**Background**

We supply lifting aids and protective workwear to warehouses and parcel depots. Their pickers bend several hundred times a shift, and their lower backs tire. We need a soft passive back exosuit: a garment without motor or battery, worn over work clothes, that stores effort as the wearer bends and returns it as he rises. Depots share suits between shifts, so one suit must fit many people.

**Goals**

- Give at least 20 N m of support about the hips at 60 degrees of hip flexion, and no more than 35 N m at 90 degrees. Standing upright, the wearer should feel almost no pull.
- Never stop a full squat lift (hips 120 degrees, spine 45 degrees), a 45 degree twist or a 35 degree side bend.
- Let the wearer take the help away without taking the suit off.
- Fit waists of 800 to 1,100 mm and upper thighs of 500 to 650 mm, and take up 120 mm of difference in trunk length.
- Press on the thighs with no more than 15 kPa in a 60 degree stoop.
- Last 200,000 bends. Whatever wears out first should be replaceable without unpicking the garment.

**Constraints**

- Mass: 1.1 kg at most.
- Any connection that opens and carries the support holds 670 N static.
- No rigid frame; nothing to charge.
- Use indoors at 5 to 35 °C, often damp with sweat.
- Volume: 300 suits a year.

# The design

**1. What a stoop asks of the spring**

An elastic link down the back lies about 130 mm behind the hip axis. At 60 degrees its path grows by 0.13 m x 1.05 rad = 136 mm. For 20 N m, two links must each pull 20 / (2 x 0.13) = 77 N.

The squat lift sets the stretch. The hips add 0.13 x 2.09 = 272 mm and the spine, with a lever of 140 mm, adds 110 mm: 382 mm in all. Flesh and cloth give way by about 54 mm, so the elastic must take about 328 mm without coming to a stop.

**2. Two crossed bands, from shoulder to opposite thigh**

The link must cross both spine and hip. Run only from the shoulders to a waist belt, it would miss the hip and give no moment there.

One central band is simpler, but it would carry both pulls. In the squat lift that is 2 x 166 = 332 N, and a 670 N coupling would have a margin of 2 instead of 4. My worst estimate for one of two bands is 210 N, with a deep stoop, a full twist and the strap drawn right in; the margin is then 3.2.

Two parallel bands would give the same moment, but they can wander toward the flanks. Crossed at 12 degrees off vertical, both pass over the middle of the back. The crossing is not sewn, so the bands slide over each other in a twist.

**3. A short band of high-stretch elastic**

Each band is woven elastic, 86 mm wide, 2 mm thick and 246 mm long, with 158 mm free between its seams. At 60 degrees, after 17 mm of lift at the cuff and 11 mm of give at the shoulder, it stretches by 108 mm, or 68 percent, and pulls 87 N. The pair gives 2 x 87 x 0.13 = 22.6 N m, or 22 N m after the slant. At 90 degrees it pulls 109 N, and the pair gives 28 N m.

The squat takes 328 / 158 = 208 percent. An elastic good for 150 percent would need 219 mm free. The extra 61 mm would come out of the roughly 130 mm of strap below the band, and the setting needs 125 mm of that. So I order elastic that comes back from 300 percent, where its polyester warp locks. That is at the top of what weavers offer.

At 60 degrees a slim wearer, with a lever of 120 mm, gets only about 19 N m from these bands. So each suit comes with a second pair on straps of its own, a fifth stiffer and in another colour. It gives him 19 x 1.2 = 23 N m, or about 22 N m once cuff and shoulder have given way further; each band then pulls 22 / (2 x 0.12 x 0.98) = 94 N. At 90 degrees he stays below 28 x 1.2 = 34 N m. The worst pull rises to 210 x 1.2 = 252 N at most, and the upper buckle's margin falls to 2.7. On stout wearers the second pair would pass 35 N m, so they must not get it. Its colour shows when it is still on, and the tests on wearers must settle up to which waist it may be worn before it is handed out.

The tab at the band's head is only 30 mm wide. Stiff cloth folded over each band end spreads the pull over all 86 mm.

**4. Getting the pull into the shoulders, past the pad**

The pad's foam is a cushion, not a load path. Each upper buckle hangs on a 30 mm webbing tab, bar-tacked to the 56 mm shoulder webbing. That webbing passes through a slot in the pad's face and runs on for about 78 mm behind it, where a box stitch holds it. All these seams are sewn before the foam goes in, so none of them crushes foam. In front, 25 mm side straps tie the shoulder straps down to the belt; their ends are sewn on through the padding.

The pad is 348 mm high: 3 mm spacer knit against the body, 6 mm EVA, then 0.5 mm nylon cloth under open mesh. Its wings run round the flanks as the belt. Load straps are polyester webbing, which takes up little sweat.

**5. Holding on to a thigh that tapers**

Two 38 mm straps of non-stretch webbing go round each thigh, 67 mm apart, lined with silicone. At 60 degrees each pulls about 29 N. The lower one, on a radius of 70 mm, presses with 29 / (0.070 x 0.038) = 11 kPa. A single strap carrying both shares would press with 22 kPa, which is over the limit.

The pull enters a sewn panel, 86 x 138 mm, through a 50 mm webbing loop stitched to its lining. The outer face covers those seams and carries three rows of tape loops.

**6. Setting the length, and letting go**

Hook and loop alone could peel under load, so a ladder in the lower buckle holds the 50 mm strap. The loaded run pinches the tail on the end bar; at a friction of 0.25 this holds 1.4 times what is needed. The webbing is plain and soft, so that it seats under a light pull. While the band is slack, an 87 mm hook strip keeps the setting. The strap draws in by 38 mm and lets out by 120 mm.

The upper buckle is a flat magnetic slide buckle. A thumb pushes it off sideways behind the back, where squeezing two prongs is awkward. The lower one is a squeeze buckle. Opening either pair takes the help away. There are no cables or hoses, since nothing is powered.

**7. Making 300 a year**

- Cloth, mesh and hook sheet: cut by laser, which needs no tool for each outline and seals the edges.
- Foam and spacer knit: cut on steel-rule dies; each layer is one flat outline.
- Webbing, tape and elastic: bought at width and cut to length, so the selvedges stay whole. Elastic rests for a day off the roll and is cut unstretched.
- Buckles, ladder locks, binding tape and thread: bought. At 600 pairs of each rear buckle a year, and 600 single halves more of each for the second bands, own moulds aren't worth making.
- Seams: lockstitch in Tex 70 polyamide, placed by template.

**8. Order of sewing, and service**

1. Rib, pad and bind the shoulder straps. Lay the yoke on the pad's face, pass the straps' bare ends through both and box-stitch them.
2. Add mesh, belt wings and trims.
3. Thread the upper buckle halves on their tabs and tack these on.
4. Lay in foam and lining, and bind the outline.
5. Add label, side straps, belt closure, band holders and chest strap. Hem each tail after threading it, so that it can't pull back through its ladder.
6. Build each cuff: straps and buckle loop on the bare lining, then core, face and binding.
7. Bind the bands, sew on tab and strap, slip on the tail keeper, thread the lower buckle and hem the tip.
8. Clip on the bands, the left shoulder's first, and draw them just taut.
9. Proof-load both paths, with each pair of bands in turn, and search for broken needles.

A worn band comes away with its strap when its two buckles are opened. The garment stays whole.

**9. Check against the brief**

| Target | Verdict |
|---|---|
| 20 N m at 60 degrees | 22 N m by calculation at a lever of 130 mm, but weaving tolerance, set and the elastic's loss on the way up can eat the spare tenth: not shown until measured on worn bands, and stiffer elastic must be ordered if they fall short; on a slim wearer with 120 mm the first pair of bands misses it with about 19 N m, and the second, stiffer pair gives about 22 N m, to be tested |
| 35 N m at most at 90 degrees | met by calculation at a lever of 130 mm: 28 N m; about 35 N m at 150 mm, so to be tested on stout wearers, who must not get the stiffer bands, and need a softer pair if they pass the limit |
| Almost no pull upright | met when set just taut: no stretch, 0 N |
| Full squat lift | met by calculation: 208 of 300 percent, and at a lever of 150 mm at most (314 + 110) / 158 = 268 percent |
| Twist and side bend | to be tested on wearers; a deep stoop with a full twist takes 270 of 300 percent by estimate |
| Help off with the suit on | met with the lower buckles, behind the thighs; whether wearers reach the upper pair is to be tested; a band freed below hangs where a conveyor could catch it, so the belt needs a holder for its end |
| Waist 800 to 1,100 mm | met: 750 to 1,200 mm |
| Thigh 500 to 650 mm | 450 to 700 mm with hook and loop; to be checked again with the thigh buckles |
| 120 mm of length | met: 158 mm |
| Thigh pressure, 15 kPa | 11 kPa by hand sum, and 11 x 94 / 87 = 12 kPa with the stiffer bands on a slim wearer; to be tested |
| 200,000 bends | to be tested on a sample of each elastic, and on a whole load path with its tabs, seams and cuff |
| 1.1 kg | 950 g by estimate, up to 2 x 51 / 5 = 20 g more with the stiffer bands, and 4 x 23 = 92 g more with thigh buckles as heavy as the belt's: 1,062 g; to be weighed with these, the tail keepers and the band holders on |
| 670 N at connections that open | rear buckles met by rating: 670 N above, 1,000 N below; missed by the thigh closures, at about 270 N each by estimate, though their share of a 670 N pull is only 670 x 59 / 210 = 188 N; each thigh strap must therefore close with a buckle rated at 670 N, all four within the 1,100 - 950 - 20 = 130 g of mass that is left; how a stiff buckle lies on the round of the thigh without pressing past 15 kPa has still to be worked out; ladders, belt buckle and seams to be proof-loaded |
| Worn part replaceable | met for band and strap, which unclip as one; if the bend test wears out a sewn part sooner, that part must be made to unclip too |
| No rigid frame, nothing to charge | met |
| Damp use at 5 to 35 °C | to be tested on the same samples of elastic |
| 300 a year | no moulds of our own; a weaver must still agree to 300 x 2 x 0.246 = 148 m of each elastic a year |

Weak spots still open:

- The cuff rides up by 17 mm at 60 degrees and by about 41 mm at worst; with the stiffer bands by 17 x 94 / 87 = 18 mm, and by 41 x 1.2 = 49 mm at most. This rests on assumed friction and flesh stiffness; if wearers show more, the lining must grip better.
- The shoulder is pressed harder than the thigh: at 60 degrees up to 87 / (0.07 x 0.056) = 22 kPa at its tightest bend, and 24 kPa with the stiffer bands at 94 N; in the squat lift, at 166 N, 42 kPa. Wearers must judge it; if it hurts, the strap must be wider or its foam thicker.
- In walking, 30 degrees at one hip raises that band's pull to about 52 N, or 7 N m against the step. For long walks the buckles should be opened; whether pickers can bear that pull between lifts is to be tested on wearers.
The worst one: about 230 mm of each strap's tail lies loose on the bands, and can peel off and hang if brushed hard. A conveyor could then catch it and pull the wearer in. The spare length must be folded up and held by a closed elastic keeper round the strap, which adds some bulk when he sits. The fold has still to be worked out: the two tails soon meet over the middle of the back, so it must fit on the short run above each lower buckle and leave the hook strip its grip.

The model that follows doesn't yet have the thigh strap buckles, the tail keepers or the band holders. All three hold up the release. Of the bands it has only the first pair; the second has the same shape.

design.py (build123d, millimetres) builds the pieces and their assembly, and ends with product, the parts list, where each made piece names the folder of its shop programs. Part 1 of 2:

FILE: design.py
"""Textile lumbar exosuit: a sewn harness whose two crossed elastic bands join each shoulder to the opposite thigh.

Every soft piece is drawn flat, as it is cut, and then laid along its course, as it is worn.
A side is -1 for the wearer's left and 1 for his right; his back faces -y.
"""

import math
from collections import namedtuple
from functools import cache
from itertools import pairwise

from build123d import *


LEFT, RIGHT = SIDES = (-1, 1)

# Materials
CLOTH_T = 1  # cloth, narrow webbing and heavy tape
SHELL_T = 0.5  # the face of the back, its mesh and its yoke
WEBBING_T = 1.5  # wide webbing
TAPE_T = 0.5  # light binding tape
HOOK_T, PILE_T = 1, 1.5  # the two halves of hook-and-loop tape
LIE = 0.05  # room between a strap and what it lies on
THIN_FASTENER_T = 0.5  # knitted loop velour, and low moulded hook
THREAD_W, THREAD_T, BAR_TACK_W = 0.6, 0.3, 2.5  # stitches lie on the cloth as unbroken lines
SEAM_EDGE = 3  # from an edge to its topstitching
EASE_R, EASE_ANGLE = 4, 15  # the bends where a strap steps over an edge
SLOT_PLAY = 2  # a buckle's slot is this much wider than its webbing
HEM_ANGLE, HEM_LAP = 35, 4  # a hem is rolled to four thicknesses, not folded twice and pressed flat

# Back pad and waist belt; sizes in the flat, from the middle of the belt
PAD_Y, PAD_Z, PAD_LEAN = -97, 580, 4
PAD_LINING_T, PAD_FOAM_T = 3, 6  # spacer knit and EVA
PAD_BINDING_W = 9
WING_TIP, WING_LOW, WING_HIGH = 374, -14, 48
PAD_HALF = [(55, -45, 80), (190, WING_LOW, 200), (WING_TIP, WING_LOW, 12), (WING_TIP, WING_HIGH, 12), (135, WING_HIGH, 80),
            (80, 20, 20), (60, 145, 200), (89, 266, 25), (48, 303, 30)]  # x, y, corner radius
WAIST_BENDS = [(88, 75, 62), (25, 80, 80)]  # straight, angle, radius
WING_SEAM = 104
MESH_TOP = [(WING_SEAM, 230), (20.5, 272.5), (13, 288)]  # where mesh and yoke meet, under the yoke trim
YOKE_TRIM = [(0, 284), (12, 284), (17, 269), (80, 237), (80, 245), (22, 274.5), (18, 284), (18, 300), (0, 300)]
TRIM_W, TRIM_INSET, TRIM_LOW, TRIM_HIGH = 7, 11, 2, 130
CROSS_TRIM_W, CROSS_TRIM_L, CROSS_TRIM_Y = 5, 70, 253
LABEL_W, LABEL_H, LABEL_Y = 37, 19, 293
HANG_W, HANG_L, HANG_X, HANG_Y, HANG_ANGLE = 13, 66, -79, -16, 27
HANG_SEWN, HANG_RISE, HANG_R = 20, 11, 2
PAD_FACE_Z = CLOTH_T + PAD_LINING_T + PAD_FOAM_T
PAD_MESH_Z = PAD_FACE_Z + SHELL_T
PAD_TRIM_Z = PAD_MESH_Z + SHELL_T
PAD_TOP_Z = PAD_TRIM_Z + CLOTH_T

# Shoulder straps
SHOULDER_W, SHOULDER_L = 56, 571
SHOULDER_X, SHOULDER_Y, SHOULDER_ANGLE = 51, 266, 27
SHOULDER_LAP = 86  # the webbing runs on behind the face by 1.5 times its width
SHOULDER_POINT = (28, 15)  # along and across: its corners are cut off, so that the two ends meet over the spine
SHOULDER_DIVE, SHOULDER_DIVE_R, SHOULDER_TUCK = 45, 2.5, 7.5  # its way in under the yoke trim, and how far ribs and binding follow it
SHOULDER_SLOT, SHOULDER_BOX_FROM = (1, 7), 11  # the slot in the face, and the box stitch behind it
SHOULDER_FOAM_T, SHOULDER_FOAM_FROM = 3, 33  # the padding begins beyond the anchor tab and the pad's edge
SHOULDER_BORDER = 4
SHOULDER_RIB_W = 8  # the woven ribs are tape, sewn on
SHOULDER_BENDS = [(45, 26, 224, 20), (10, 41, 104, 14), (15, 95, 69.5, 7)]  # straight, angle, radius, skew
CHEST_R = 110
CHEST_FROM, CHEST_LEAN = 85, 9  # the chest rises from the belt's plane
SHOULDER_OVER = WEBBING_T / 2 + TAPE_T  # from the middle of the webbing to the strap's two faces
SHOULDER_UNDER = SHOULDER_OVER + SHOULDER_FOAM_T
SHOULDER_T = SHOULDER_UNDER + SHOULDER_OVER

# Anchor tabs and upper buckles
TAB_W = 30
ANCHOR_X, ANCHOR_Y, ANCHOR_ANGLE, ANCHOR_L = 43, 239, 17, 53
ANCHOR_SWING = 1.3  # the loop is long enough for the buckle to swing in it
ANCHOR_TACKS = (22, 41)  # from the tab's end, where a third holds its hem
ANCHOR_SWELL, ANCHOR_SWELL_AT, ANCHOR_SWELL_R = 1, 14, 8  # its outer leg stands up between hem and tack
ANCHOR_STEP = (29, 36)  # from the tab's end: both legs step down from the shoulder strap onto the yoke trim
CLIP_W, CLIP_END_W, CLIP_L = 43, 39, 63  # length between its outer bars
CLIP_BAR_D, CLIP_TOP_BAR_D = 4, 3.4
CLIP_UNDER, CLIP_OVER = 3.5, 5  # from the bars to its back and to its cover
CLIP_MOUTH, CLIP_COVER_END, CLIP_PLATE_W = 10.5, 46, 30
CLIP_SLOT_END, CLIP_SPARE_SLOT, CLIP_BAND_SLOT = 6.5, (49.5, 52.5), 58
CLIP_NOSE, CLIP_WIDEST, CLIP_STEP = 2.5, 34, 1
CLIP_BASE_T, CLIP_BASE_END, CLIP_PLAY = 3, 42, 0.2
RAIL_AT, RAIL_W, RAIL_H, RAIL_UNDERCUT = 28, 8, 2.2, 1
CLIP_TILT = {LEFT: 3.5, RIGHT: 9.2}  # the right one stands out over the left band

# Elastic bands
BAND_W, BAND_L, BAND_T, BAND_ANGLE = 86, 246, 2, 12
BAND_FROM = 15  # from the buckle's bar to the band's end
BAND_BINDING_W = 11
BAND_TAB_LAP, BAND_TAB_BOX, BAND_STRAP_LAP = 58, 40, 36
BAND_CURVE = {36: 56, 72: 90, 108: 110, 140: 126, 172: 145, 215: 170, 260: 200, 300: 240}  # percent of stretch: N
BAND_LIMIT = max(BAND_CURVE)  # here the slack polyester warp comes taut and stops it, at under half of what the rubber threads bear

# Adjustment straps
STRAP_W = 50
STRAP_SLANT = 2.6  # in its buckle: the loaded run arrives in the middle of its band, and the tail leaves beside it
STRAP_SEAT_R = 15
TAIL_L, TAIL_PATCH_FROM, TAIL_PATCH_L = 334, 14, 108
TAIL_FOLDS, TAIL_DROP = {LEFT: TAIL_L - TAIL_PATCH_FROM - TAIL_PATCH_L - 1, RIGHT: 194}, 38  # where a tail falls forward onto a stooping back, and how far
FASTENER_W, FASTENER_R = 46, 3
HOOK_FROM, HOOK_L, PILE_LAP = 38, 87, 15  # from the buckle's mouth up the loaded run
TAIL_LEAVES = {LEFT: 99, RIGHT: 101}  # how far the middle of a tail lies on its loaded run
TAIL_CLIMB, TAIL_SKEW = 40, 35  # how steeply it then climbs over the other strap and the bands, along a slanted line

# Side-release buckles and ladder locks; plug and socket are lengths from the joint, bar is a diameter, lining is tape on the strap
Buckle = namedtuple("Buckle", "strap strap_t width height plug socket bar lining", defaults=[0])
THIGH_BUCKLE = Buckle(STRAP_W, WEBBING_T, 62, 10, 27, 44, 4.5, THIN_FASTENER_T)
BELT_BUCKLE = Buckle(38, WEBBING_T, 46, 9.5, 24, 38, 4)
BELT_LADDER = 29  # from the joint to the socket's own ladder
CHEST_BUCKLE = Buckle(20, CLOTH_T, 26, 7.5, 18, 27, 3)
LADDER_LOCK = Buckle(25, CLOTH_T, 32, 7.5, 18, 8, 3)
BUCKLE_WALL, BUCKLE_PLAY = 1.6, 0.2
LADDER_RISE, LADDER_PLAY = 40, 1  # the slope from the end bar up to the middle bar, and the strap's play between them
LADDER_FLUTES, LADDER_FLUTE_D = (-95, -65, -35), 0.7  # degrees round the end bar; their edges bite the tail
BUCKLE_HOLDS = 670  # N, static, each of the four on the back
THIGH_BUCKLE_TILT, THIGH_BUCKLE_ROLL, THIGH_BAR_UP = 32, 12, 8

# Thigh cuffs
CUFF_X, CUFF_Y, CUFF_Z = 63, -100, 304
CUFF_YAW, CUFF_PITCH, PANEL_ROLL, RING_ROLL = 7, 7, 7, 2
PANEL_W, PANEL_H, PANEL_R, PANEL_BINDING_W = 86, 138, 3, 3.5
PANEL_CORE_T = 3
PANEL_T = 2 * CLOTH_T + PANEL_CORE_T
BUCKLE_LOOP_L = 112
ROW_W, ROW_RISE, ROW_TACK, ROW_R = 25, 4.5, 4, 25
ROWS = (33, 67, 114)  # below the panel's top
RING_W, RING_CORNER_R, RING_CORNER_RUN, RING_END_RUN = 38, 35, 6, 8
RING_SUNK, RING_END = 5, -285  # how far the panel flattens a strap; the heading of its outer end
RINGS = {"upper": (45, 79, 16), "lower": (112, 70, 19)}  # below the panel's top, radius, outward from its top's middle
RING_LAP = 190  # degrees of overlap at the front; the upper strap closes on thighs of 450 to 700
RING_HOOK_L, RING_TAPE_W, RING_GRIP_W, RING_BOX_L = 130, 30, 35, 32

# The front of the harness
BELT_DEPTH, BELT_LAP, BELT_SEWN, FRONT_R = 212, 68, 22, 12
BELT_TAIL = 230  # the waist is 850 as drawn, 750 with the wings butted and 1200 with 55 of each tail left
BELT_KEEPER_AT, BELT_KEEPER_FOOT, BELT_KEEPER_R = 120, 5, 2  # from the wing's tip
WING_PATCH_L, WING_PATCH_R = 59, 4
SIDE_TAIL, LADDER_TAB_L, LADDER_GAP = 125, 52, 12  # a side strap lets out by 100 and draws in by 120
CHEST_UP, CHEST_PROUD, CHEST_LAP, CHEST_TAIL = 58, 44, 22, 100
KEEPER_W, KEEPER_AT = 12, 100

# The wearer: a jointed display form, cut off at knees and sleeves
HIP_Z, HIP_R = 435, 126
WAIST_AT, WAIST_R = (0, 5, 650), 192
FORM_PLAY, FORM_STEP = 0.4, 15
RING_SQUEEZE, STRAPPED_GAP, STRAPPED_POINTS = 0.2, 30, 40
KNUCKLE_R, KNUCKLE_T, CROTCH_Z = 20, 18, 290
# Rows: z, x of the middle, half width, y of the back and of the front, fullness of the back and of the front
TRUNK_ROWS = [
    (300, 0, 165, -88, 56, 2.8, 2.8), (350, 0, 182, -104, 71, 2.8, 2.7), (400, 0, 186, -119, 81, 2.8, 2.6), (450, 0, 182, -120, 86, 2.8, 2.5),
    (500, 0, 174, -99, 87, 3, 2.4), (550, 0, 153, -94, 86, 3.4, 2.2), (600, 0, 152, -99, 90, 3.5, 2.2), (650, 0, 153, -102, 89, 3.3, 2),
    (700, 0, 166, -106, 89, 3.2, 2.1), (750, 0, 181, -109, 89, 3.1, 2), (800, 0, 193, -113, 89, 3.1, 1.9), (850, 0, 205, -116, 94, 3.2, 1.9),
    (900, 0, 216, -119, 90, 3.3, 2.1), (950, 0, 227, -120, 75, 3.2, 2.5), (990, 0, 225, -104, 59, 3.1, 2.5), (1020, 0, 197, -89, 51, 2.6, 2.4),
    (1045, 0, 145, -72, 45, 2, 2.2), (1065, 0, 115, -69, 41, 2, 2.1), (1095, 0, 88, -70, 37, 2, 2),
]
LEG_ROWS = [
    (0, 88, 67, -130, 1, 2, 2), (86, 90, 66, -121, 6, 2, 2), (172, 90, 67, -112, 15, 2.2, 2),
    (258, 87, 77, -100, 47, 2.3, 2), (344, 90, 86, -91, 67, 2.3, 2.1), (430, 93, 89, -96, 83, 2.4, 2.2),
]
SLEEVE_ROWS = [
    (770, 250, 60, -78, 52, 2, 2), (830, 242, 62, -82, 54, 2, 2), (890, 230, 62, -86, 52, 2, 2), (950, 210, 62, -86, 46, 2, 2),
    (990, 198, 56, -74, 30, 2, 2), (1012, 190, 40, -56, 10, 2, 2), (1021, 186, 18, -36, -10, 2, 2),
]
NECK_Y, NECK_R, NECK_TOP = -16, 50, 1135


class Fold:
    """A bend of a flat: it starts at the Y axis of line and turns by angle, positive toward the flat's top."""

    def __init__(self, line, angle, radius, before):
        self.line, self.angle, self.radius, self.before = line, angle, radius, before
        self.width = math.radians(abs(angle)) * radius
        self.rise = math.copysign(radius, angle)

    def plane(self, depth):
        """The plane across the flat, so deep into the bend."""
        return Plane(self.line * Pos(depth) * Location(Plane.YZ))

    def carry(self, depth):
        """What takes the flat at that depth to its place."""
        turn = Pos(Z=self.rise) * Rot(Y=-self.angle * depth / self.width) * Pos(-depth, 0, -self.rise)
        return self.before * self.line * turn * self.line.inverse()


class Course:
    """How a flat lies when worn: on frame up to its first fold, then from fold to fold along +X (way 1) or -X (way -1)."""

    def __init__(self, frame, way=1):
        self.frame, self.way, self.folds, self.reach, self.last = frame, way, [], 0, Location()

    def ahead(self, run):
        return Pos(self.way * (self.reach + run)) * Rot(Z=90 - 90 * self.way)

    def bend(self, run, angle, radius, skew=0):
        """Straight on by run, then a bend whose line stands skew to the strap."""
        fold = Fold(self.ahead(run) * Rot(Z=skew), angle, radius, self.last)
        self.folds.append(fold)
        self.reach += run + fold.width / math.cos(math.radians(skew))
        self.last = fold.carry(fold.width)
        return self

    def onto(self, face, radius):
        """Straight on, then the bend that lays the strap on the XY plane of face."""
        goal = Plane((self.frame * self.last * self.ahead(0)).inverse() * face)
        normal = goal.z_dir * math.copysign(1, goal.z_dir.Z)
        angle, skew = math.copysign(math.acos(normal.Z), -normal.X), math.atan(normal.Y / normal.X)
        run = normal.dot(goal.origin) / normal.X - radius * math.tan(abs(angle) / 2) / math.cos(skew)
        return self.bend(run, math.degrees(angle), radius, math.degrees(skew))

    def step(self, start, rise, climb=EASE_ANGLE, radius=EASE_R, skew=0):
        """Two light bends from start on, which set the strap over by rise."""
        slope, angle = math.radians(climb), math.copysign(climb, rise)
        ramp = (abs(rise) - 2 * radius * (1 - math.cos(slope))) / math.sin(slope) / math.cos(math.radians(skew))
        return self.bend(start - self.reach, angle, radius, skew).bend(ramp, -angle, radius, skew)

    def hem(self, start, thickness):
        """The tip turned back from start on. It is sewn after threading, and is too thick to follow the strap through its ladder."""
        roll, slope = 1.5 * thickness + LIE, math.radians(HEM_ANGLE)
        ramp = (2 * roll * math.cos(slope) - thickness - LIE) / math.sin(slope)
        self.bend(start - self.reach, 180 + HEM_ANGLE, roll).bend(ramp, -HEM_ANGLE, roll)
        self.length = self.reach + HEM_LAP
        return self

    def level_with(self, place):
        """How far along the course its last straight passes that place."""
        return self.way * ((self.frame * self.last).inverse() * place).position.X

    def at(self, along):
        """The frame on the strap's middle line, so far along the course."""
        spot, carry = Pos(self.way * along), Location()
        for fold in self.folds:
            depth = (fold.line.inverse() * spot).position.X
            if depth > 0:
                carry = fold.carry(min(depth, fold.width))
        return self.frame * carry * spot


def threaded(frame, stations, slant=0):
    """The course of a strap round bars that lie along the frame's Y. Stations are (x, z, radius): ends have radius 0, and a bar on top of the strap a positive one."""
    runs, heads = [], []
    for (x0, z0, r0), (x1, z1, r1) in pairwise(stations):
        run = math.sqrt((x1 - x0) ** 2 + (z1 - z0) ** 2 - (r1 - r0) ** 2)
        runs.append(run / math.cos(math.radians(slant)))
        heads.append(math.degrees(math.atan2(z1 - z0, x1 - x0) - math.atan2(r1 - r0, run)))
    course = Course(frame * Pos(stations[0][0], 0, stations[0][1]) * Rot(Y=-heads[0]) * Rot(Z=slant))
    for run, (before, after), (_, _, radius) in zip(runs, pairwise(heads), stations[1:]):
        course.bend(run, (after - before) % math.copysign(360, radius), abs(radius), -slant)
    course.length = course.reach + runs[-1]
    return course


def parted(solids, plane):
    """The solids behind a plane and those ahead of it."""
    bits = [bit for solid in solids for bit in Compound(solid.split(plane, Keep.ALL)).solids()]
    ahead = [plane.to_local_coords(bit.center()).Z > 0 for bit in bits]
    return [b for b, a in zip(bits, ahead) if not a], [b for b, a in zip(bits, ahead) if a]


def bent(solid, fold):
    """What lies within a fold, bent: a revolve where its section is even, else a loft through its sections."""
    box = solid.moved(fold.line.inverse()).bounding_box()
    count = 4 + round(box.size.X / 8)
    depths = [box.min.X + box.size.X * k / count for k in range(count + 1)]
    cuts = [solid.intersect(Face.make_rect(2000, 2000, fold.plane(depth))).faces()[0] for depth in depths]
    if all(abs(cut.area - cuts[0].area) + abs((cut.center() - cuts[0].center()).dot(fold.plane(0).x_dir)) < 1e-4 for cut in cuts):
        axis = Axis.Y.located(fold.before * fold.line * Pos(Z=fold.rise))
        turn = fold.angle * box.size.X / fold.width
        return Solid.revolve(cuts[0].moved(fold.carry(depths[0])), abs(turn), axis.reverse() if turn > 0 else axis)
    return Solid.make_loft([cut.outer_wire().moved(fold.carry(depth)) for cut, depth in zip(cuts, depths)])


def worn(blank, *courses):
    """A flat blank laid along its courses. The result remembers them for the cutting room."""
    base, laid = blank.solids(), []
    for course in courses:
        base, rest = parted(base, course.folds[0].plane(0))
        for fold in course.folds:
            straight, rest = parted(rest, fold.plane(0))
            within, rest = parted(rest, fold.plane(fold.width))
            laid += [bit.moved(fold.before) for bit in straight] + [bent(bit, fold) for bit in within]
        laid += [bit.moved(course.last) for bit in rest]
    first, *others = base + laid
    whole = first.fuse(*others, tol=1e-3) if others else first
    piece = Part(whole.solids())
    piece.blank, piece.courses = blank, courses
    return piece


def strip(start, end, width, thickness, floor=None):
    """A length of webbing along X, on floor or centred on XY."""
    with BuildPart() as webbing:
        with BuildSketch(Plane.XY.offset(-thickness / 2 if floor is None else floor)):
            with Locations(((start + end) / 2, 0)):
                Rectangle(abs(end - start), width)
        extrude(amount=thickness)
    return webbing.part


def stitching(*seams, width=THREAD_W):
    """Thread on XY, along seams that are given by their corners."""
    with BuildPart() as thread:
        with BuildSketch():
            for a, b in (pair for seam in seams for pair in pairwise(map(Vector, seam))):
                with Locations((a + b) / 2):
                    Rectangle((b - a).length + THREAD_W, width, rotation=math.degrees(math.atan2((b - a).Y, (b - a).X)))
        extrude(amount=THREAD_T)
    return thread.part


def across(width):
    """A seam across a strap of that width."""
    return [(0, SEAM_EDGE - width / 2), (0, width / 2 - SEAM_EDGE)]


def box_seam(start, end, width):
    return [(start, -width / 2), (end, -width / 2), (end, width / 2), (start, width / 2), (start, -width / 2)]


def crossed_box(start, end, width):
    """The box stitch, with its cross, on the loaded end of a strap of that width."""
    half = width / 2 - SEAM_EDGE
    return stitching(box_seam(start, end, 2 * half), [(start, -half), (end, half)], [(end, -half), (start, half)])


def loop_course(frame, length, bar_d, thickness, legs_z):
    """Webbing looped round the bar on the frame's Y; both legs run to -X and meet at legs_z."""
    radius, leg = (bar_d + thickness) / 2 + LIE, thickness / 2 + LIE / 2
    neck = -math.sqrt((radius + EASE_R) ** 2 + (thickness + 2) ** 2 - (legs_z + leg + EASE_R) ** 2)
    over = [(-length, legs_z + leg, 0), (neck, legs_z + leg + EASE_R, EASE_R)]
    under = [(neck, legs_z - leg - EASE_R, EASE_R)] if legs_z - leg > LIE - radius else []
    return threaded(frame, over + [(0, 0, -radius)] + under + [(-length, max(legs_z - leg, -radius), 0)])


def ladder_bars(buckle):
    """x and z of the low end bar, which pinches the tail, and of the high middle bar, which the strap turns round."""
    apart, slope = buckle.bar + buckle.strap_t + buckle.lining + LADDER_PLAY, math.radians(LADDER_RISE)
    x, z = buckle.bar / 2 - buckle.plug, (buckle.height - buckle.bar) / 2
    return (x, z - apart * math.sin(slope)), (x + apart * math.cos(slope), z)


def laddered(frame, buckle, slant=0):
    """Two courses from the tail's root: on through the plug into the loaded run, and back along the tail.

    The loaded run is bent round the end bar by over 40 degrees, with the tail between them, and presses it there with 0.7 of its pull.
    A quarter of the pull is left in the tail after its turns; at a friction of 0.25 the pinch holds 1.4 times that, and the flutes add to it.
    """
    (end_x, end_z), middle = ladder_bars(buckle)
    inner, mouth = (buckle.bar + buckle.strap_t) / 2 + LIE, -buckle.plug - 1
    outer = inner + buckle.strap_t + 2 * buckle.lining + LIE
    stations = [(mouth, end_z - inner, 0), (end_x, end_z, inner), (*middle, -inner - buckle.lining), (end_x, end_z, -outer), (mouth, end_z - outer, 0)]
    drift = threaded(frame, stations).length / 2 * math.tan(math.radians(slant))
    run = threaded(frame * Pos(0, -drift), stations, slant)
    return run, Course(run.frame, -1)


def socket_bar(frame, buckle):
    """The frame on a socket's bar, turned so that its loop runs to -X."""
    return frame * Pos(buckle.socket - buckle.bar / 2) * Rot(Z=180)


# The pad's X runs to the right, its Y up and its Z away from the body
PAD = Pos(0, PAD_Y, PAD_Z) * Rot(X=90 + PAD_LEAN)
BELT_Y = (WING_LOW + WING_HIGH) / 2
BELT_MIDDLE = PAD * Pos(0, BELT_Y, -BELT_DEPTH) * Rot(Y=180)
BELT_CLOSURE = BELT_MIDDLE * Pos(-BELT_LADDER / 2)


@cache
def wing_course(side):
    course = Course(PAD, side)
    for run, angle, radius in WAIST_BENDS:
        course.bend(run, -angle, radius)
    return course


def on_wing(side, from_tip):
    """The frame on the straight front of a belt wing, on top of its binding."""
    return wing_course(side).at(WING_TIP - from_tip) * Pos(0, BELT_Y, PAD_TOP_Z)


def shoulder_root(side):
    """In the pad's flat, where a shoulder strap goes in under the yoke trim; X runs up the strap."""
    return Pos(side * SHOULDER_X, SHOULDER_Y) * Rot(Z=90 - side * SHOULDER_ANGLE)


@cache
def shoulder_course(side):
    course = Course(PAD * shoulder_root(side) * Pos(Z=PAD_TOP_Z + SHOULDER_OVER))
    for run, angle, radius, skew in SHOULDER_BENDS:
        course.bend(run, -angle, radius, side * skew)
    return course.onto(on_wing(side, 0) * Pos(0, CHEST_FROM - BELT_Y, -PAD_TOP_Z) * Rot(X=CHEST_LEAN) * Pos(Z=SHOULDER_UNDER), CHEST_R + SHOULDER_UNDER)


@cache
def shoulder_end(side):
    """From the root down through the slot, and on behind the face."""
    drop = PAD_TOP_Z + SHOULDER_OVER - (PAD_FACE_Z - LIE - WEBBING_T / 2)
    return Course(shoulder_course(side).frame, -1).step(0, -drop, SHOULDER_DIVE, SHOULDER_DIVE_R)


def ladder_lock(side):
    """Below the front end of a shoulder strap, X pointing up."""
    height = SHOULDER_OVER + CLOTH_T + LADDER_LOCK.bar / 2 + LIE
    return shoulder_course(side).at(SHOULDER_L) * Pos(LADDER_GAP + LADDER_LOCK.socket, 0, height) * Rot(Z=180)


def on_chest(side):
    return shoulder_course(side).at(SHOULDER_L - CHEST_UP) * Pos(Z=SHOULDER_OVER)


def chest_closure():
    seat = Plane(on_chest(RIGHT))
    middle = Plane((0, seat.origin.Y, seat.origin.Z), (-1, 0, 0), (0, seat.z_dir.Y, seat.z_dir.Z))
    return middle.location * Pos((CHEST_BUCKLE.plug - CHEST_BUCKLE.socket) / 2, 0, CHEST_PROUD)


# Along the load paths, X runs down and Z away from the body
def anchor(side):
    """On the upper buckle's top bar, in line with the anchor tab."""
    height = PAD_TOP_Z + CLOTH_T + CLIP_BAR_D / 2 + LIE
    return PAD * Pos(side * ANCHOR_X, ANCHOR_Y, height) * Rot(Z=-90 - side * ANCHOR_ANGLE)


def clip(side):
    return Pos(anchor(side).position) * Rot(X=90) * Rot(Z=-90 - side * BAND_ANGLE) * Rot(Y=-CLIP_TILT[side])


def band_bar(side):
    """On the upper buckle's lower bar, in the plane of the band from that shoulder."""
    return clip(side) * Pos(CLIP_L) * Rot(Y=CLIP_TILT[side])


def band(side):
    return band_bar(side) * Pos(BAND_FROM)


def cuff(side, roll):
    """At the top of a thigh panel, on its face."""
    return Pos(side * CUFF_X, CUFF_Y, CUFF_Z) * Rot(Z=-side * CUFF_YAW) * Rot(X=90 - CUFF_PITCH) * Rot(Z=side * roll - 90)


def panel(side):
    return cuff(side, PANEL_ROLL)


def cuff_bar(side):
    return cuff(side, THIGH_BUCKLE_ROLL) * Pos(-THIGH_BAR_UP, 0, -PANEL_T / 2)


def thigh_buckle(side):
    return cuff_bar(side) * Rot(Y=THIGH_BUCKLE_TILT) * Pos(THIGH_BUCKLE.bar / 2 - THIGH_BUCKLE.socket)


def tail_height(side):
    """From the outer band's middle to the middle of a tail; the left tail lies on the right one."""
    layer = CLOTH_T + WEBBING_T
    return BAND_T / 2 + CLOTH_T + (layer if side == RIGHT else 2 * layer) - WEBBING_T / 2 + LIE


@cache
def strap_courses(side):
    """An adjustment strap: from that thigh's buckle up behind the band from the other shoulder, and back up as the tail."""
    run, tail = laddered(thigh_buckle(side), THIGH_BUCKLE, side * STRAP_SLANT)
    foot = band(-side) * Pos(BAND_L, 0, -(BAND_T + WEBBING_T) / 2 - CLOTH_T - LIE)
    run.mouth = run.length
    run.onto(foot, STRAP_SEAT_R)
    run.foot = run.level_with(foot)
    run.step(run.foot + BAND_BINDING_W + 1, -CLOTH_T)
    apart = WEBBING_T + 2 * THIN_FASTENER_T + LIE
    tail.onto(foot * Pos(Z=apart), STRAP_SEAT_R + apart)
    tail.step(TAIL_LEAVES[side], (foot.inverse() * band(RIGHT)).position.Z + tail_height(side) - apart, TAIL_CLIMB, skew=side * TAIL_SKEW)
    tail.hem(TAIL_L, WEBBING_T)
    return run, tail


@cache
def ring_course(level):
    """A thigh strap: from its inner end on the inside of the thigh, round the front, behind the panel, and round again until it laps that end."""
    radius = RINGS[level][1]
    over, centre = radius + WEBBING_T + PILE_T + HOOK_T, RING_SUNK - radius

    def corner(way, size):
        return way * math.sqrt((size - RING_CORNER_R) ** 2 - (centre + RING_CORNER_R) ** 2 + RING_CORNER_RUN ** 2), -RING_CORNER_R, -RING_CORNER_R

    def end(heading, size, run):
        spot = Vector(run, size).rotate(Axis.Z, heading)
        return spot.X, centre + spot.Y, 0

    return threaded(Location(), [end(RING_END + RING_LAP, radius, -RING_END_RUN), (0, centre, -radius), corner(-1, radius), corner(1, over),
                                 (0, centre, -over), end(RING_END, over, RING_END_RUN)])


def ring_turn(level):
    """How much of a thigh strap lies on the leg before it rises onto its own inner end."""
    return ring_course(level).length - math.radians(RING_LAP + STRAPPED_GAP) * RINGS[level][1]


def ring(side, level):
    """Behind the panel; the strap's outer end lies on the outside of the thigh."""
    below, _, outward = RINGS[level]
    seat = cuff(side, RING_ROLL) * Pos(below, side * outward, -PANEL_T - WEBBING_T / 2 - LIE) * Rot(Z=-side * 90)
    return seat * ring_course(level).frame


@cache
def side_courses(side):
    run, tail = laddered(ladder_lock(side), LADDER_LOCK)
    run.onto(on_wing(side, 0) * Pos(Z=CLOTH_T / 2), CHEST_R)
    tail.onto(on_wing(side, 0) * Pos(Z=1.5 * CLOTH_T + LIE), CHEST_R - CLOTH_T - LIE).hem(SIDE_TAIL, CLOTH_T)
    run.length = run.level_with(on_wing(side, WING_PATCH_L) * Pos(0, PAD_BINDING_W - BELT_Y))
    return run, tail


def fixed_courses(frame, buckle, seat):
    """A strap looped round a socket's bar, with both legs sewn on seat."""
    under = loop_course(socket_bar(frame, buckle), 2.5 * buckle.bar, buckle.bar, buckle.strap_t, 0)
    under.onto(seat * Pos(Z=buckle.strap_t / 2), FRONT_R)
    return under, Course(under.frame, -1).onto(seat * Pos(Z=1.5 * buckle.strap_t + LIE), FRONT_R + buckle.strap_t + LIE)


def pull_courses(frame, buckle, seat):
    """A strap sewn on seat and threaded through a plug, its tail lying back on it."""
    run, tail = laddered(frame, buckle)
    return run.onto(seat * Pos(Z=buckle.strap_t / 2), FRONT_R), tail.onto(seat * Pos(Z=1.5 * buckle.strap_t + LIE), FRONT_R + buckle.strap_t + LIE)


def belt_courses():
    """The right belt strap: its end lies on the side strap's, and its tail follows the wing toward the flank."""
    run, tail = pull_courses(BELT_CLOSURE, BELT_BUCKLE, on_wing(RIGHT, 0) * Pos(Z=CLOTH_T))
    _, angle, radius = WAIST_BENDS[-1]
    turn = tail.level_with(wing_course(RIGHT).at(wing_course(RIGHT).reach))
    return run, tail.bend(turn - tail.reach, -angle, radius + PAD_TOP_Z + CLOTH_T + 1.5 * WEBBING_T + LIE).hem(BELT_TAIL, WEBBING_T)


def chest_courses():
    run, tail = pull_courses(chest_closure(), CHEST_BUCKLE, on_chest(RIGHT))
    return run, tail.hem(CHEST_TAIL, CLOTH_T)


def anchor_loop():
    """The anchor tab: down the shoulder strap, off its end, round the bar and back the same way; and the hem on its outer leg."""
    radius, layer, high = (CLIP_BAR_D + CLOTH_T) / 2 + LIE, CLOTH_T + LIE, 2 * SHOULDER_OVER
    top, foot = (along - ANCHOR_L for along in ANCHOR_STEP)
    swell, outer = ANCHOR_SWELL_AT - ANCHOR_L, high + layer - radius
    spread = math.sqrt(2 * (ANCHOR_SWELL_R + EASE_R) * ANCHOR_SWELL) + TAPE_T
    over = [(-ANCHOR_L, outer, 0), (swell - spread, outer + EASE_R, EASE_R), (swell, outer + ANCHOR_SWELL - ANCHOR_SWELL_R, -ANCHOR_SWELL_R),
            (swell + spread, outer + EASE_R, EASE_R), (top, high - radius - EASE_R, -EASE_R - layer), (foot, layer - radius + EASE_R, EASE_R),
            (-ANCHOR_SWING - radius - EASE_R, layer - radius + EASE_R, EASE_R)]
    under = [(foot, layer - radius + EASE_R, -EASE_R - layer), (top, high - radius - EASE_R, EASE_R), (-ANCHOR_L, high - radius, 0)]
    loop = threaded(Location(), over + [(-ANCHOR_SWING, 0, -radius), (ANCHOR_SWING, 0, -radius)] + under)
    return loop, Course(loop.frame, -1).hem(0, CLOTH_T)


BELT_PULL = belt_courses()
CHEST_FIXED = fixed_courses(chest_closure(), CHEST_BUCKLE, on_chest(LEFT))
CHEST_PULL = chest_courses()
ANCHOR_LOOP, ANCHOR_HEM = anchor_loop()
LADDER_LOOP = loop_course(Location(), LADDER_TAB_L, LADDER_LOCK.bar, CLOTH_T, -LADDER_LOCK.bar / 2 - LIE / 2)
CUFF_LOOP = loop_course(Location(), BUCKLE_LOOP_L, THIGH_BUCKLE.bar, WEBBING_T, 0)


def band_loop():
    """The band tab: along the band's face, up over its binding, round the bar and back the same way."""
    end, edge, face = BAND_FROM + BAND_TAB_LAP, BAND_FROM + BAND_BINDING_W, (BAND_T + CLOTH_T) / 2 + LIE
    leg = [(-end, face, 0), (-edge - 1.5 * EASE_R, face + EASE_R, EASE_R), (-edge, face + CLOTH_T - EASE_R, -EASE_R)]
    return threaded(Rot(Z=180), leg + [(0, 0, -face - CLOTH_T)] + [(x, -z, radius) for x, z, radius in reversed(leg)])


def row_course():
    half, low = PANEL_W / 2 - PANEL_BINDING_W, CLOTH_T / 2
    loop = [(-half + ROW_TACK, low + EASE_R, EASE_R), (ROW_TACK / 4 - half / 2, low + ROW_RISE - ROW_R, -ROW_R), (-ROW_TACK / 2, low + EASE_R, EASE_R)]
    return threaded(Rot(Z=90), [(-half, low, 0), *loop, *[(-x, z, radius) for x, z, radius in reversed(loop)], (half, low, 0)])


def hang_loop():
    low, high = CLOTH_T / 2, 1.5 * CLOTH_T + LIE
    return threaded(Location(), [(0, high, 0), (HANG_SEWN, high + EASE_R, EASE_R), (HANG_L, HANG_RISE, -HANG_R), (HANG_SEWN, high + EASE_R, -EASE_R - high + low), (0, low, 0)])


def keeper_loop():
    """Round a side strap and its tail. Its ends are butted and sewn to each other only, so that it slides along both."""
    half, radius = LADDER_LOCK.strap / 2, CLOTH_T + TAPE_T / 2 + 2 * LIE
    return threaded(Rot(Z=90), [(-LIE, -radius, 0), (-half, 0, -radius), (half, 0, -radius), (LIE, -radius, 0)])


def belt_keeper_arch():
    """Across a wing from binding to binding, over the belt strap's tail."""
    half, low, high = (WING_HIGH - WING_LOW) / 2, CLOTH_T / 2, 1.5 * CLOTH_T + 2 * (WEBBING_T + LIE)
    leg = [(-half, low, 0), (BELT_KEEPER_FOOT - half, low + BELT_KEEPER_R, BELT_KEEPER_R), (-BELT_BUCKLE.strap / 2, high - BELT_KEEPER_R, -BELT_KEEPER_R)]
    return threaded(Rot(Z=90), leg + [(-x, z, radius) for x, z, radius in reversed(leg)])


BAND_LOOP, ROW_COURSE, HANG_LOOP, KEEPER_LOOP, BELT_KEEPER = band_loop(), row_course(), hang_loop(), keeper_loop(), belt_keeper_arch()
BAND_FOLD = threaded(Rot(Z=180), [(-BAND_BINDING_W, (BAND_T + CLOTH_T) / 2, 0), (0, 0, -(BAND_T + CLOTH_T) / 2), (-BAND_BINDING_W, -(BAND_T + CLOTH_T) / 2, 0)])


# Back pad and belt

@cache
def pad_outline(inset, height):
    """The outline of pad and belt wings, so far inside the edge of the binding."""
    corners = PAD_HALF + [(-x, y, radius) for x, y, radius in reversed(PAD_HALF)]
    with BuildSketch() as outline:
        Polygon(*[(x, y) for x, y, _ in corners], align=None)
        for x, y, radius in corners:
            fillet(outline.vertices().sort_by_distance((x, y, 0))[0], radius)
        if inset:
            offset(amount=-inset)
    return outline.sketch.moved(Pos(Z=height))


def pad_layer(inset, height, thickness, left=-WING_TIP, right=WING_TIP):
    with BuildPart() as layer:
        extrude(pad_outline(inset, height), amount=thickness)
        with Locations(((left + right) / 2, 0)):
            Box(right - left, 2 * WING_TIP, 4 * PAD_TOP_Z, mode=Mode.INTERSECT)
    return layer.part


def round_waist(blank):
    return worn(blank, wing_course(LEFT), wing_course(RIGHT))


def make_pad_lining():
    return round_waist(pad_layer(CLOTH_T, CLOTH_T, PAD_LINING_T))


def make_pad_foam():
    return round_waist(pad_layer(CLOTH_T, CLOTH_T + PAD_LINING_T, PAD_FOAM_T))


def shoulder_slots(start, end):
    """Room for both shoulder straps, between two depths behind their roots."""
    with BuildSketch(Plane.XY.offset(PAD_FACE_Z)) as slots:
        with Locations([shoulder_root(side) * Pos(-(start + end) / 2) for side in SIDES]):
            RectangleRounded(end - start, SHOULDER_W + SLOT_PLAY, TAPE_T)
    return slots.sketch


def make_pad_face():
    """Heavy cloth under mesh and yoke. The shoulder straps pass through it and are box-stitched to it while it is flat and unpadded."""
    with BuildPart() as face:
        add(pad_layer(CLOTH_T, PAD_FACE_Z, SHELL_T, -WING_SEAM, WING_SEAM))
        extrude(shoulder_slots(*SHOULDER_SLOT), amount=SHELL_T, mode=Mode.SUBTRACT)
    return round_waist(face.part)


def belt_wing(side):
    """Butted to face and mesh under a zigzag seam; lining and binding run through, and carry the belt's pull."""
    return worn(pad_layer(CLOTH_T, PAD_FACE_Z, CLOTH_T, *sorted((side * WING_SEAM, side * WING_TIP))), wing_course(side))


def make_left_belt_wing():
    return belt_wing(LEFT)


def make_right_belt_wing():
    return belt_wing(RIGHT)


def make_pad_binding():
    """Tape folded round the edge of lining, foam, face, mesh and yoke; it covers 8 of each."""
    with BuildPart() as binding:
        add(round_waist(pad_layer(0, 0, PAD_TOP_Z)))
        add(round_waist(pad_layer(CLOTH_T, CLOTH_T, PAD_FACE_Z)), mode=Mode.SUBTRACT)
        add(round_waist(pad_layer(PAD_BINDING_W, -CLOTH_T, PAD_TOP_Z + 2 * CLOTH_T)), mode=Mode.SUBTRACT)
    return binding.part


def yoke_outline():
    """What lies above the mesh."""
    with BuildSketch(Plane.XY.offset(PAD_MESH_Z)) as yoke:
        Polygon(*[(-x, y) for x, y in MESH_TOP], *reversed(MESH_TOP), (WING_SEAM, WING_TIP), (-WING_SEAM, WING_TIP), align=None)
    return yoke.sketch


def make_mesh_panel():
    """Knitted mesh off the roll, cut to the face's outline and bound with it. Its openings are the knit's own, and like every weave are not drawn"""
    with BuildPart() as mesh:
        add(pad_layer(CLOTH_T, PAD_MESH_Z, SHELL_T, -WING_SEAM, WING_SEAM))
        extrude(yoke_outline(), amount=SHELL_T, mode=Mode.SUBTRACT)
    return round_waist(mesh.part)


def make_yoke_patch():
    """Heavy cloth under the label and the shoulder straps, bound with the face."""
    with BuildPart() as patch:
        extrude(pad_outline(CLOTH_T, PAD_MESH_Z), amount=SHELL_T)
        extrude(yoke_outline(), amount=SHELL_T, mode=Mode.INTERSECT)
        extrude(shoulder_slots(SHOULDER_SLOT[0], SHOULDER_BOX_FROM), amount=2 * SHELL_T, mode=Mode.SUBTRACT)
    return worn(patch.part)


def make_yoke_trim():
    """Over the mesh's top edge and the shoulder strap's slot; it ends under the label."""
    with BuildPart() as trim:
        with BuildSketch():
            Polygon(*YOKE_TRIM, align=None)
        extrude(amount=CLOTH_T)
        extrude(pad_outline(PAD_BINDING_W, 0), amount=CLOTH_T, mode=Mode.INTERSECT)
    return worn(trim.part)


def mesh_trim(side):
    """The second edging, in the hollow between back and wing."""
    with BuildPart() as trim:
        extrude(pad_outline(TRIM_INSET, PAD_TRIM_Z), amount=CLOTH_T)
        extrude(pad_outline(TRIM_INSET + TRIM_W, PAD_TRIM_Z), amount=CLOTH_T, mode=Mode.SUBTRACT)
        with Locations((0, (TRIM_LOW + TRIM_HIGH) / 2, PAD_TOP_Z)):
            Box(WING_SEAM - TRIM_W / 2, TRIM_HIGH - TRIM_LOW, PAD_TOP_Z, align=(Align.MIN if side == RIGHT else Align.MAX, Align.CENTER, Align.CENTER), mode=Mode.INTERSECT)
    return worn(trim.part, wing_course(side))


def make_left_mesh_trim():
    return mesh_trim(LEFT)


def make_right_mesh_trim():
    return mesh_trim(RIGHT)


def wing_trim(side):
    """Astride the seam of the belt wing, over the mesh's end."""
    return worn(pad_layer(PAD_BINDING_W, PAD_TRIM_Z, CLOTH_T, side * WING_SEAM - TRIM_W / 2, side * WING_SEAM + TRIM_W / 2), wing_course(side))


def make_left_wing_trim():
    return wing_trim(LEFT)


def make_right_wing_trim():
    return wing_trim(RIGHT)


def make_cross_trim():
    """Across the mesh, between the anchor tabs."""
    return worn(strip(-CROSS_TRIM_L / 2, CROSS_TRIM_L / 2, CROSS_TRIM_W, CLOTH_T, 0))


def patch(length, width, thickness, radius):
    with BuildPart() as cloth:
        with BuildSketch():
            RectangleRounded(length, width, radius)
        extrude(amount=thickness)
    return worn(cloth.part)


def make_label():
    return patch(LABEL_W, LABEL_H, CLOTH_T, 1)


def make_wing_patch():
    return patch(WING_PATCH_L, WING_HIGH - WING_LOW - 2 * PAD_BINDING_W, CLOTH_T, WING_PATCH_R)


def make_hang_loop():
    return worn(strip(0, HANG_LOOP.length, HANG_W, CLOTH_T), HANG_LOOP)


# Shoulder straps

def shoulder_outline(start, inset):
    """The corners of a shoulder strap's webbing from start to its pointed end, so far inside its edges."""
    along, narrower = SHOULDER_POINT
    half = [(start, SHOULDER_W / 2 - inset), (along - SHOULDER_LAP, SHOULDER_W / 2 - inset), (inset - SHOULDER_LAP, SHOULDER_W / 2 - narrower - inset / 2)]
    return half + [(x, -y) for x, y in reversed(half)]


def shoulder_strap(side):
    with BuildPart() as webbing:
        with BuildSketch():
            Polygon(*shoulder_outline(SHOULDER_L, 0), align=None)
        extrude(amount=WEBBING_T / 2, both=True)
    return worn(webbing.part, shoulder_course(side), shoulder_end(side))


def shoulder_ribs(side):
    """Two ribs along the strap, which meet under the ladder tab."""
    end = SHOULDER_L - SHOULDER_BORDER - 1
    with BuildPart() as ribs:
        add(strip(-SHOULDER_TUCK, end, 3 * SHOULDER_RIB_W, TAPE_T, WEBBING_T / 2))
        add(strip(-SHOULDER_TUCK, end - 2 * SHOULDER_RIB_W, SHOULDER_RIB_W, TAPE_T, WEBBING_T / 2), mode=Mode.SUBTRACT)
    return worn(ribs.part, shoulder_course(side), shoulder_end(side))


def shoulder_foam(side):
    return worn(strip(SHOULDER_FOAM_FROM, SHOULDER_L, SHOULDER_W, SHOULDER_FOAM_T, TAPE_T - SHOULDER_UNDER), shoulder_course(side))


def shoulder_binding(side):
    """Tape folded round both edges and the front end; over the pad it closes on the bare webbing."""
    with BuildPart() as binding:
        add(strip(-SHOULDER_TUCK, SHOULDER_FOAM_FROM, SHOULDER_W + 2 * TAPE_T, 2 * SHOULDER_OVER))
        add(strip(SHOULDER_FOAM_FROM - TAPE_T, SHOULDER_L + TAPE_T, SHOULDER_W + 2 * TAPE_T, SHOULDER_T, -SHOULDER_UNDER))
        add(strip(-SHOULDER_TUCK, SHOULDER_L, SHOULDER_W, WEBBING_T), mode=Mode.SUBTRACT)
        add(strip(SHOULDER_FOAM_FROM, SHOULDER_L, SHOULDER_W, SHOULDER_FOAM_T, TAPE_T - SHOULDER_UNDER), mode=Mode.SUBTRACT)
        add(strip(-SHOULDER_TUCK, SHOULDER_L - SHOULDER_BORDER, SHOULDER_W - 2 * SHOULDER_BORDER, SHOULDER_T, -SHOULDER_UNDER), mode=Mode.SUBTRACT)
    return worn(binding.part, shoulder_course(side), shoulder_end(side))


def make_left_shoulder_strap():
    return shoulder_strap(LEFT)


def make_right_shoulder_strap():
    return shoulder_strap(RIGHT)


def make_left_shoulder_ribs():
    return shoulder_ribs(LEFT)


def make_right_shoulder_ribs():
    return shoulder_ribs(RIGHT)


def make_left_shoulder_foam():
    return shoulder_foam(LEFT)


def make_right_shoulder_foam():
    return shoulder_foam(RIGHT)


def make_left_shoulder_binding():
    return shoulder_binding(LEFT)


def make_right_shoulder_binding():
    return shoulder_binding(RIGHT)


# The load paths, from the shoulder down

def make_anchor_tab():
    """It is tacked on before the pad is padded and bound, so no tack meets foam, and none goes through more than 5.

    The top tack takes the bare shoulder webbing only, with the pad's edge folded back; the other two take the webbing and the flat shell.
    """
    return worn(strip(-ANCHOR_HEM.length, ANCHOR_LOOP.length, TAB_W, CLOTH_T), ANCHOR_LOOP, ANCHOR_HEM)


def round_bars(*bars, width):
    """Bars across a buckle, each as (x, z, diameter)."""
    with BuildSketch(Plane.XZ.offset(-width / 2)) as sections:
        for x, z, diameter in bars:
            with Locations((x, z)):
                Circle(diameter / 2)
    return sections.sketch


def clip_base(play):
    """The section of the flat buckle's base plate and its dovetail rail. At 670 N plate and cover bear about 35 MPa, half of what acetal does."""
    top, foot = CLIP_BASE_T - CLIP_UNDER + play, RAIL_W / 2 + play
    rail = [(RAIL_AT + foot, top), (RAIL_AT + foot + RAIL_UNDERCUT, top + RAIL_H), (RAIL_AT - foot - RAIL_UNDERCUT, top + RAIL_H), (RAIL_AT - foot, top)]
    with BuildSketch(Plane.XZ) as section:
        Polygon((CLIP_SLOT_END, -CLIP_UNDER), (CLIP_BASE_END + play, -CLIP_UNDER), (CLIP_BASE_END + play, top), *rail, (CLIP_SLOT_END, top), align=None)
    return section.sketch


def make_clip_plug():
    """Upper half of the flat slide buckle: a bar for the anchor tab, and a base plate whose rail lies across the pull."""
    joint = CLIP_MOUTH - CLIP_PLAY
    with BuildPart() as plug:
        with BuildSketch(Plane.XZ):
            Polygon((-CLIP_NOSE, -CLIP_NOSE), (CLIP_SLOT_END, -CLIP_UNDER), (joint, -CLIP_UNDER), (joint, CLIP_OVER), (CLIP_SLOT_END, CLIP_OVER), (-CLIP_NOSE, CLIP_NOSE), align=None)
        extrude(amount=CLIP_END_W / 2, both=True)
        fillet(plug.edges().filter_by(Axis.Y, reverse=True).group_by(Axis.X)[0], CLIP_NOSE / 2)
        with Locations((CLIP_SLOT_END, 0)):
            Box(CLIP_MOUTH, TAB_W + SLOT_PLAY, 3 * CLIP_OVER, align=(Align.MAX, Align.CENTER, Align.CENTER), mode=Mode.SUBTRACT)
        extrude(round_bars((0, 0, CLIP_TOP_BAR_D), width=TAB_W + SLOT_PLAY), amount=TAB_W + SLOT_PLAY)
        extrude(clip_base(0), amount=CLIP_END_W / 2, both=True)
    return plug.part


def make_clip_socket():
    """Lower half of the flat slide buckle: a smooth cover and two bars. A thumb pushes it off the rail sideways."""
    end = CLIP_L + CLIP_NOSE
    with BuildPart() as socket:
        with BuildSketch(Plane.XY.offset(-CLIP_UNDER)):
            with BuildLine():
                for way in SIDES:
                    ThreePointArc((CLIP_MOUTH, way * (CLIP_END_W + 1) / 2), (CLIP_WIDEST, way * CLIP_W / 2), (end, way * (CLIP_END_W - 1) / 2))
                Line((CLIP_MOUTH, -(CLIP_END_W + 1) / 2), (CLIP_MOUTH, (CLIP_END_W + 1) / 2))
                Line((end, -(CLIP_END_W - 1) / 2), (end, (CLIP_END_W - 1) / 2))
            make_face()
        extrude(amount=CLIP_UNDER + CLIP_OVER)
        with BuildSketch(Plane.XZ):
            Polygon((CLIP_MOUTH, -CLIP_UNDER), (CLIP_COVER_END, -CLIP_UNDER), (end, -CLIP_NOSE), (end, CLIP_NOSE), (CLIP_COVER_END, CLIP_OVER - CLIP_STEP),
                    (CLIP_COVER_END, CLIP_OVER), (CLIP_MOUTH, CLIP_OVER), align=None)
        extrude(amount=CLIP_W, both=True, mode=Mode.INTERSECT)
        chamfer(socket.faces().sort_by(Axis.Z)[-1].edges(), CLIP_STEP / 2)
        with Locations([(CLIP_MOUTH, way * CLIP_PLATE_W / 2, CLIP_OVER) for way in SIDES]):  # the creases between the cover's plate and its rails
            Box(CLIP_COVER_END - CLIP_MOUTH, CLIP_STEP, CLIP_STEP, align=(Align.MIN, Align.CENTER, Align.CENTER), mode=Mode.SUBTRACT)
        extrude(clip_base(CLIP_PLAY), amount=CLIP_W, both=True, mode=Mode.SUBTRACT)  # magnets in both halves keep it centred on the rail
        for start, stop in (CLIP_SPARE_SLOT, (CLIP_BAND_SLOT, end)):
            with Locations(((start + stop) / 2, 0)):
                Box(stop - start, TAB_W + SLOT_PLAY, 3 * CLIP_OVER, mode=Mode.SUBTRACT)
        extrude(round_bars((CLIP_L, 0, CLIP_BAR_D), width=TAB_W + SLOT_PLAY), amount=TAB_W + SLOT_PLAY)
    return socket.part


def make_band_tab():
    """Looped through the flat buckle; its legs take the band's end between them."""
    return worn(strip(0, BAND_LOOP.length, TAB_W, CLOTH_T), BAND_LOOP)

def make_elastic_band():
    return worn(strip(0, BAND_L, BAND_W, BAND_T))


def make_band_binding():
    """Stiff tape folded over the band's end; it spreads the pull over the width."""
    return worn(strip(0, BAND_FOLD.length, BAND_W, CLOTH_T), BAND_FOLD)


def adjustment_strap(side):
    """Plain soft webbing, which 40 N seats in the ladder. It draws in by 38 and lets out by 120; what the hook tape doesn't hold of its tail lies on the bands."""
    run, tail = strap_courses(side)
    return worn(strip(-tail.length, run.foot + BAND_STRAP_LAP, STRAP_W, WEBBING_T), run, tail)


def make_left_adjustment_strap():
    return adjustment_strap(LEFT)


def make_right_adjustment_strap():
    return adjustment_strap(RIGHT)


def make_tail_loop_tape():
    """Heavy pile under the tail's tip, which keeps the tip straight. It slides on the bands, and lies on the hook tape once the strap is let out by 45 or more."""
    return patch(TAIL_PATCH_L, FASTENER_W, CLOTH_T, FASTENER_R)


def strap_hook_tape(side):
    """On the loaded run up to the band's foot, facing away from the body and clear of the elastic.

    65 of it hold the tail as drawn, and 40 or more at any setting; so the setting stays while the band is slack.
    """
    run = strap_courses(side)[0]
    with BuildPart() as hooks:
        with Locations((run.mouth + HOOK_FROM + HOOK_L / 2, 0, -WEBBING_T / 2 - THIN_FASTENER_T)):
            add(patch(HOOK_L, FASTENER_W, THIN_FASTENER_T, FASTENER_R))
    return worn(hooks.part, run)


def make_left_strap_hook_tape():
    return strap_hook_tape(LEFT)


def make_right_strap_hook_tape():
    return strap_hook_tape(RIGHT)


def strap_loop_tape(side):
    """Thin velour along the tail and through the ladder, so that pile faces the hook tape at every setting."""
    run, tail = strap_courses(side)
    return worn(strip(1 - TAIL_FOLDS[RIGHT], run.mouth + PILE_LAP, FASTENER_W, THIN_FASTENER_T, -WEBBING_T / 2 - THIN_FASTENER_T), run, tail)


def make_left_strap_loop_tape():
    return strap_loop_tape(LEFT)


def make_right_strap_loop_tape():
    return strap_loop_tape(RIGHT)


def ladder_end(buckle):
    """The end of a plug that takes the adjustable strap: two cheeks, the middle bar and the fluted end bar."""
    half, slot, radius = buckle.height / 2, buckle.strap + SLOT_PLAY, buckle.bar / 2
    (end_x, end_z), (middle_x, middle_z) = ladder_bars(buckle)
    with BuildPart() as ladder:
        with BuildSketch(Plane.XZ):
            Polygon((-BUCKLE_PLAY, -half), (-BUCKLE_PLAY, half), (end_x, half), (-buckle.plug, end_z + radius), (-buckle.plug, -half), align=None)
        extrude(amount=buckle.width / 2, both=True)
        fillet(ladder.edges().filter_by(Axis.Y, reverse=True).filter_by(lambda edge: edge.center().X < -1), radius / 2)
        with Locations((middle_x + radius + 3 * (buckle.strap_t + buckle.lining), 0)):
            Box(buckle.plug, slot, 2 * buckle.height, align=(Align.MAX, Align.CENTER, Align.CENTER), mode=Mode.SUBTRACT)
        with BuildSketch(Plane.XZ):
            with Locations((end_x, end_z), (middle_x, middle_z)):
                Circle(radius)
            with Locations([Vector(end_x, end_z) + Vector(radius, 0).rotate(Axis.Z, angle) for angle in LADDER_FLUTES]):
                Circle(LADDER_FLUTE_D / 2, mode=Mode.SUBTRACT)
        extrude(amount=slot / 2, both=True)
    return ladder.part


def prong_sizes(buckle):
    """Length of the socket's closed mouth, depth and half width of its pocket, a prong's thickness at its root, and how deep its barb catches."""
    deep = buckle.socket - 2.3 * buckle.bar
    return deep / 2, deep, 0.45 * buckle.width, max(0.045 * buckle.width, BUCKLE_WALL), 0.03 * buckle.width


def side_release_plug(buckle):
    """Each prong is a spring with a barbed head at its free end. The thigh buckle's gives its 1.9 under 38 N in the bay, at a strain of 4 percent."""
    mouth, deep, pocket, root, catch = prong_sizes(buckle)
    tip, shoulder, arm = deep - 1, mouth + BUCKLE_PLAY, pocket - BUCKLE_PLAY
    inner = arm - 2 * root
    with BuildPart() as plug:
        add(ladder_end(buckle))
        with BuildSketch():
            for way in SIDES:
                with BuildLine():
                    Polyline((tip, way * (inner + root / 2)), (tip, way * inner), (shoulder, way * inner), (-BUCKLE_PLAY, way * (arm - root)),
                             (-BUCKLE_PLAY, way * arm), (shoulder, way * arm), (shoulder, way * (pocket + catch)))
                    TangentArc((shoulder, way * (pocket + catch)), (tip, way * (inner + root / 2)), tangent=(1, 0))
                make_face()
            with Locations((0.42 * tip - 1, 0)):
                Rectangle(0.84 * tip, 0.12 * buckle.width)  # the guide between them
        extrude(amount=buckle.height / 2 - BUCKLE_WALL - BUCKLE_PLAY, both=True)
    return plug.part


def side_release_socket(buckle):
    mouth, deep, pocket, _, _ = prong_sizes(buckle)
    half, slot, inside = buckle.height / 2, buckle.strap + SLOT_PLAY, buckle.height - 2 * BUCKLE_WALL
    with BuildPart() as socket:
        with BuildSketch():
            with Locations((buckle.socket / 2, 0)):
                RectangleRounded(buckle.socket, buckle.width, buckle.bar / 2)
        extrude(amount=half, both=True)
        fillet(socket.edges().filter_by(Plane.XY), BUCKLE_WALL / 2)
        with BuildSketch():
            with Locations([((mouth + deep) / 2, way * 0.52 * buckle.width) for way in SIDES]):  # bays where fingers reach the prongs' heads
                Ellipse((deep - mouth) / 2, 0.14 * buckle.width)
        extrude(amount=half, both=True, mode=Mode.SUBTRACT)
        with BuildSketch(Plane.XZ):
            Polygon((0, -half), (deep, -half), (buckle.socket, -buckle.bar / 2), (buckle.socket, buckle.bar / 2), (deep, half), (0, half), align=None)
        extrude(amount=buckle.width, both=True, mode=Mode.INTERSECT)
        with Locations((deep / 2, 0)):
            Box(deep, 2 * pocket, inside, mode=Mode.SUBTRACT)
        with Locations((mouth, 0)):  # windows at the sides, behind whose edges the barbs catch
            Box((deep - mouth) / 2, buckle.width + 1, inside, align=(Align.MIN, Align.CENTER, Align.CENTER), mode=Mode.SUBTRACT)
        with Locations((deep + BUCKLE_WALL, 0)):
            Box(buckle.socket, slot, 2 * buckle.height, align=(Align.MIN, Align.CENTER, Align.CENTER), mode=Mode.SUBTRACT)
        extrude(round_bars((buckle.socket - buckle.bar / 2, 0, buckle.bar), width=slot), amount=slot)
    return socket.part


def make_thigh_buckle_plug():
    return side_release_plug(THIGH_BUCKLE)


def make_thigh_buckle_socket():
    return side_release_socket(THIGH_BUCKLE)


def make_buckle_loop():
    """Box-stitched to the panel's lining before the face goes on."""
    return worn(strip(0, CUFF_LOOP.length, STRAP_W, WEBBING_T), CUFF_LOOP)


# Thigh cuffs

def panel_layer(inset, floor, thickness):
    with BuildPart() as layer:
        with BuildSketch(Plane.XY.offset(floor)):
            with Locations((PANEL_H / 2, 0)):
                RectangleRounded(PANEL_H - 2 * inset, PANEL_W - 2 * inset, max(PANEL_R - inset, 1))
        extrude(amount=thickness)
    return layer.part


def make_panel_face():
    """It carries the loop rows, and is sewn on round its edge only: no load seam crosses them."""
    return worn(panel_layer(0, -CLOTH_T, CLOTH_T))


def make_panel_core():
    with BuildPart() as core:
        add(panel_layer(0, -PANEL_CORE_T / 2, PANEL_CORE_T))
        with Locations(Rot(Z=THIGH_BUCKLE_ROLL - PANEL_ROLL)):  # room for the buckle loop
            Box(2 * (BUCKLE_LOOP_L - THIGH_BAR_UP + 1), STRAP_W + SLOT_PLAY, PANEL_CORE_T, mode=Mode.SUBTRACT)
    return worn(core.part)


def make_panel_lining():
    """Heavy cloth: it takes the pull from the buckle loop to the thigh straps."""
    return worn(panel_layer(0, -PANEL_T, CLOTH_T))


def make_panel_binding():
    """Tape folded round the panel's edge, open where the buckle loop leaves."""
    with BuildPart() as binding:
        add(panel_layer(-TAPE_T, -PANEL_T - TAPE_T, PANEL_T + 2 * TAPE_T))
        add(panel_layer(0, -PANEL_T, PANEL_T), mode=Mode.SUBTRACT)
        add(panel_layer(PANEL_BINDING_W, -2 * PANEL_T, 3 * PANEL_T), mode=Mode.SUBTRACT)
        Box(3 * PANEL_BINDING_W, STRAP_W + SLOT_PLAY, 3 * PANEL_T, mode=Mode.SUBTRACT)
    return binding.part


def make_loop_row():
    """Tape that is tacked at its ends and its middle, and stands up in two loops between."""
    return worn(strip(0, ROW_COURSE.length, ROW_W, CLOTH_T), ROW_COURSE)


def thigh_strap(level):
    """Firm webbing that doesn't stretch, set by its hook and loop; it is box-stitched behind the panel's lining before the face goes on."""
    course = ring_course(level)
    return worn(strip(0, course.length, RING_W, WEBBING_T), course)


def ring_seat(side, level):
    """On a thigh strap's grip strip, in the middle of its straight behind the panel."""
    before, after = ring_course(level).folds[1:3]
    middle = (before.line.position.X + before.width + after.line.position.X) / 2
    return ring(side, level) * before.carry(before.width) * Pos(middle, 0, -WEBBING_T / 2 - TAPE_T) * Rot(X=180)
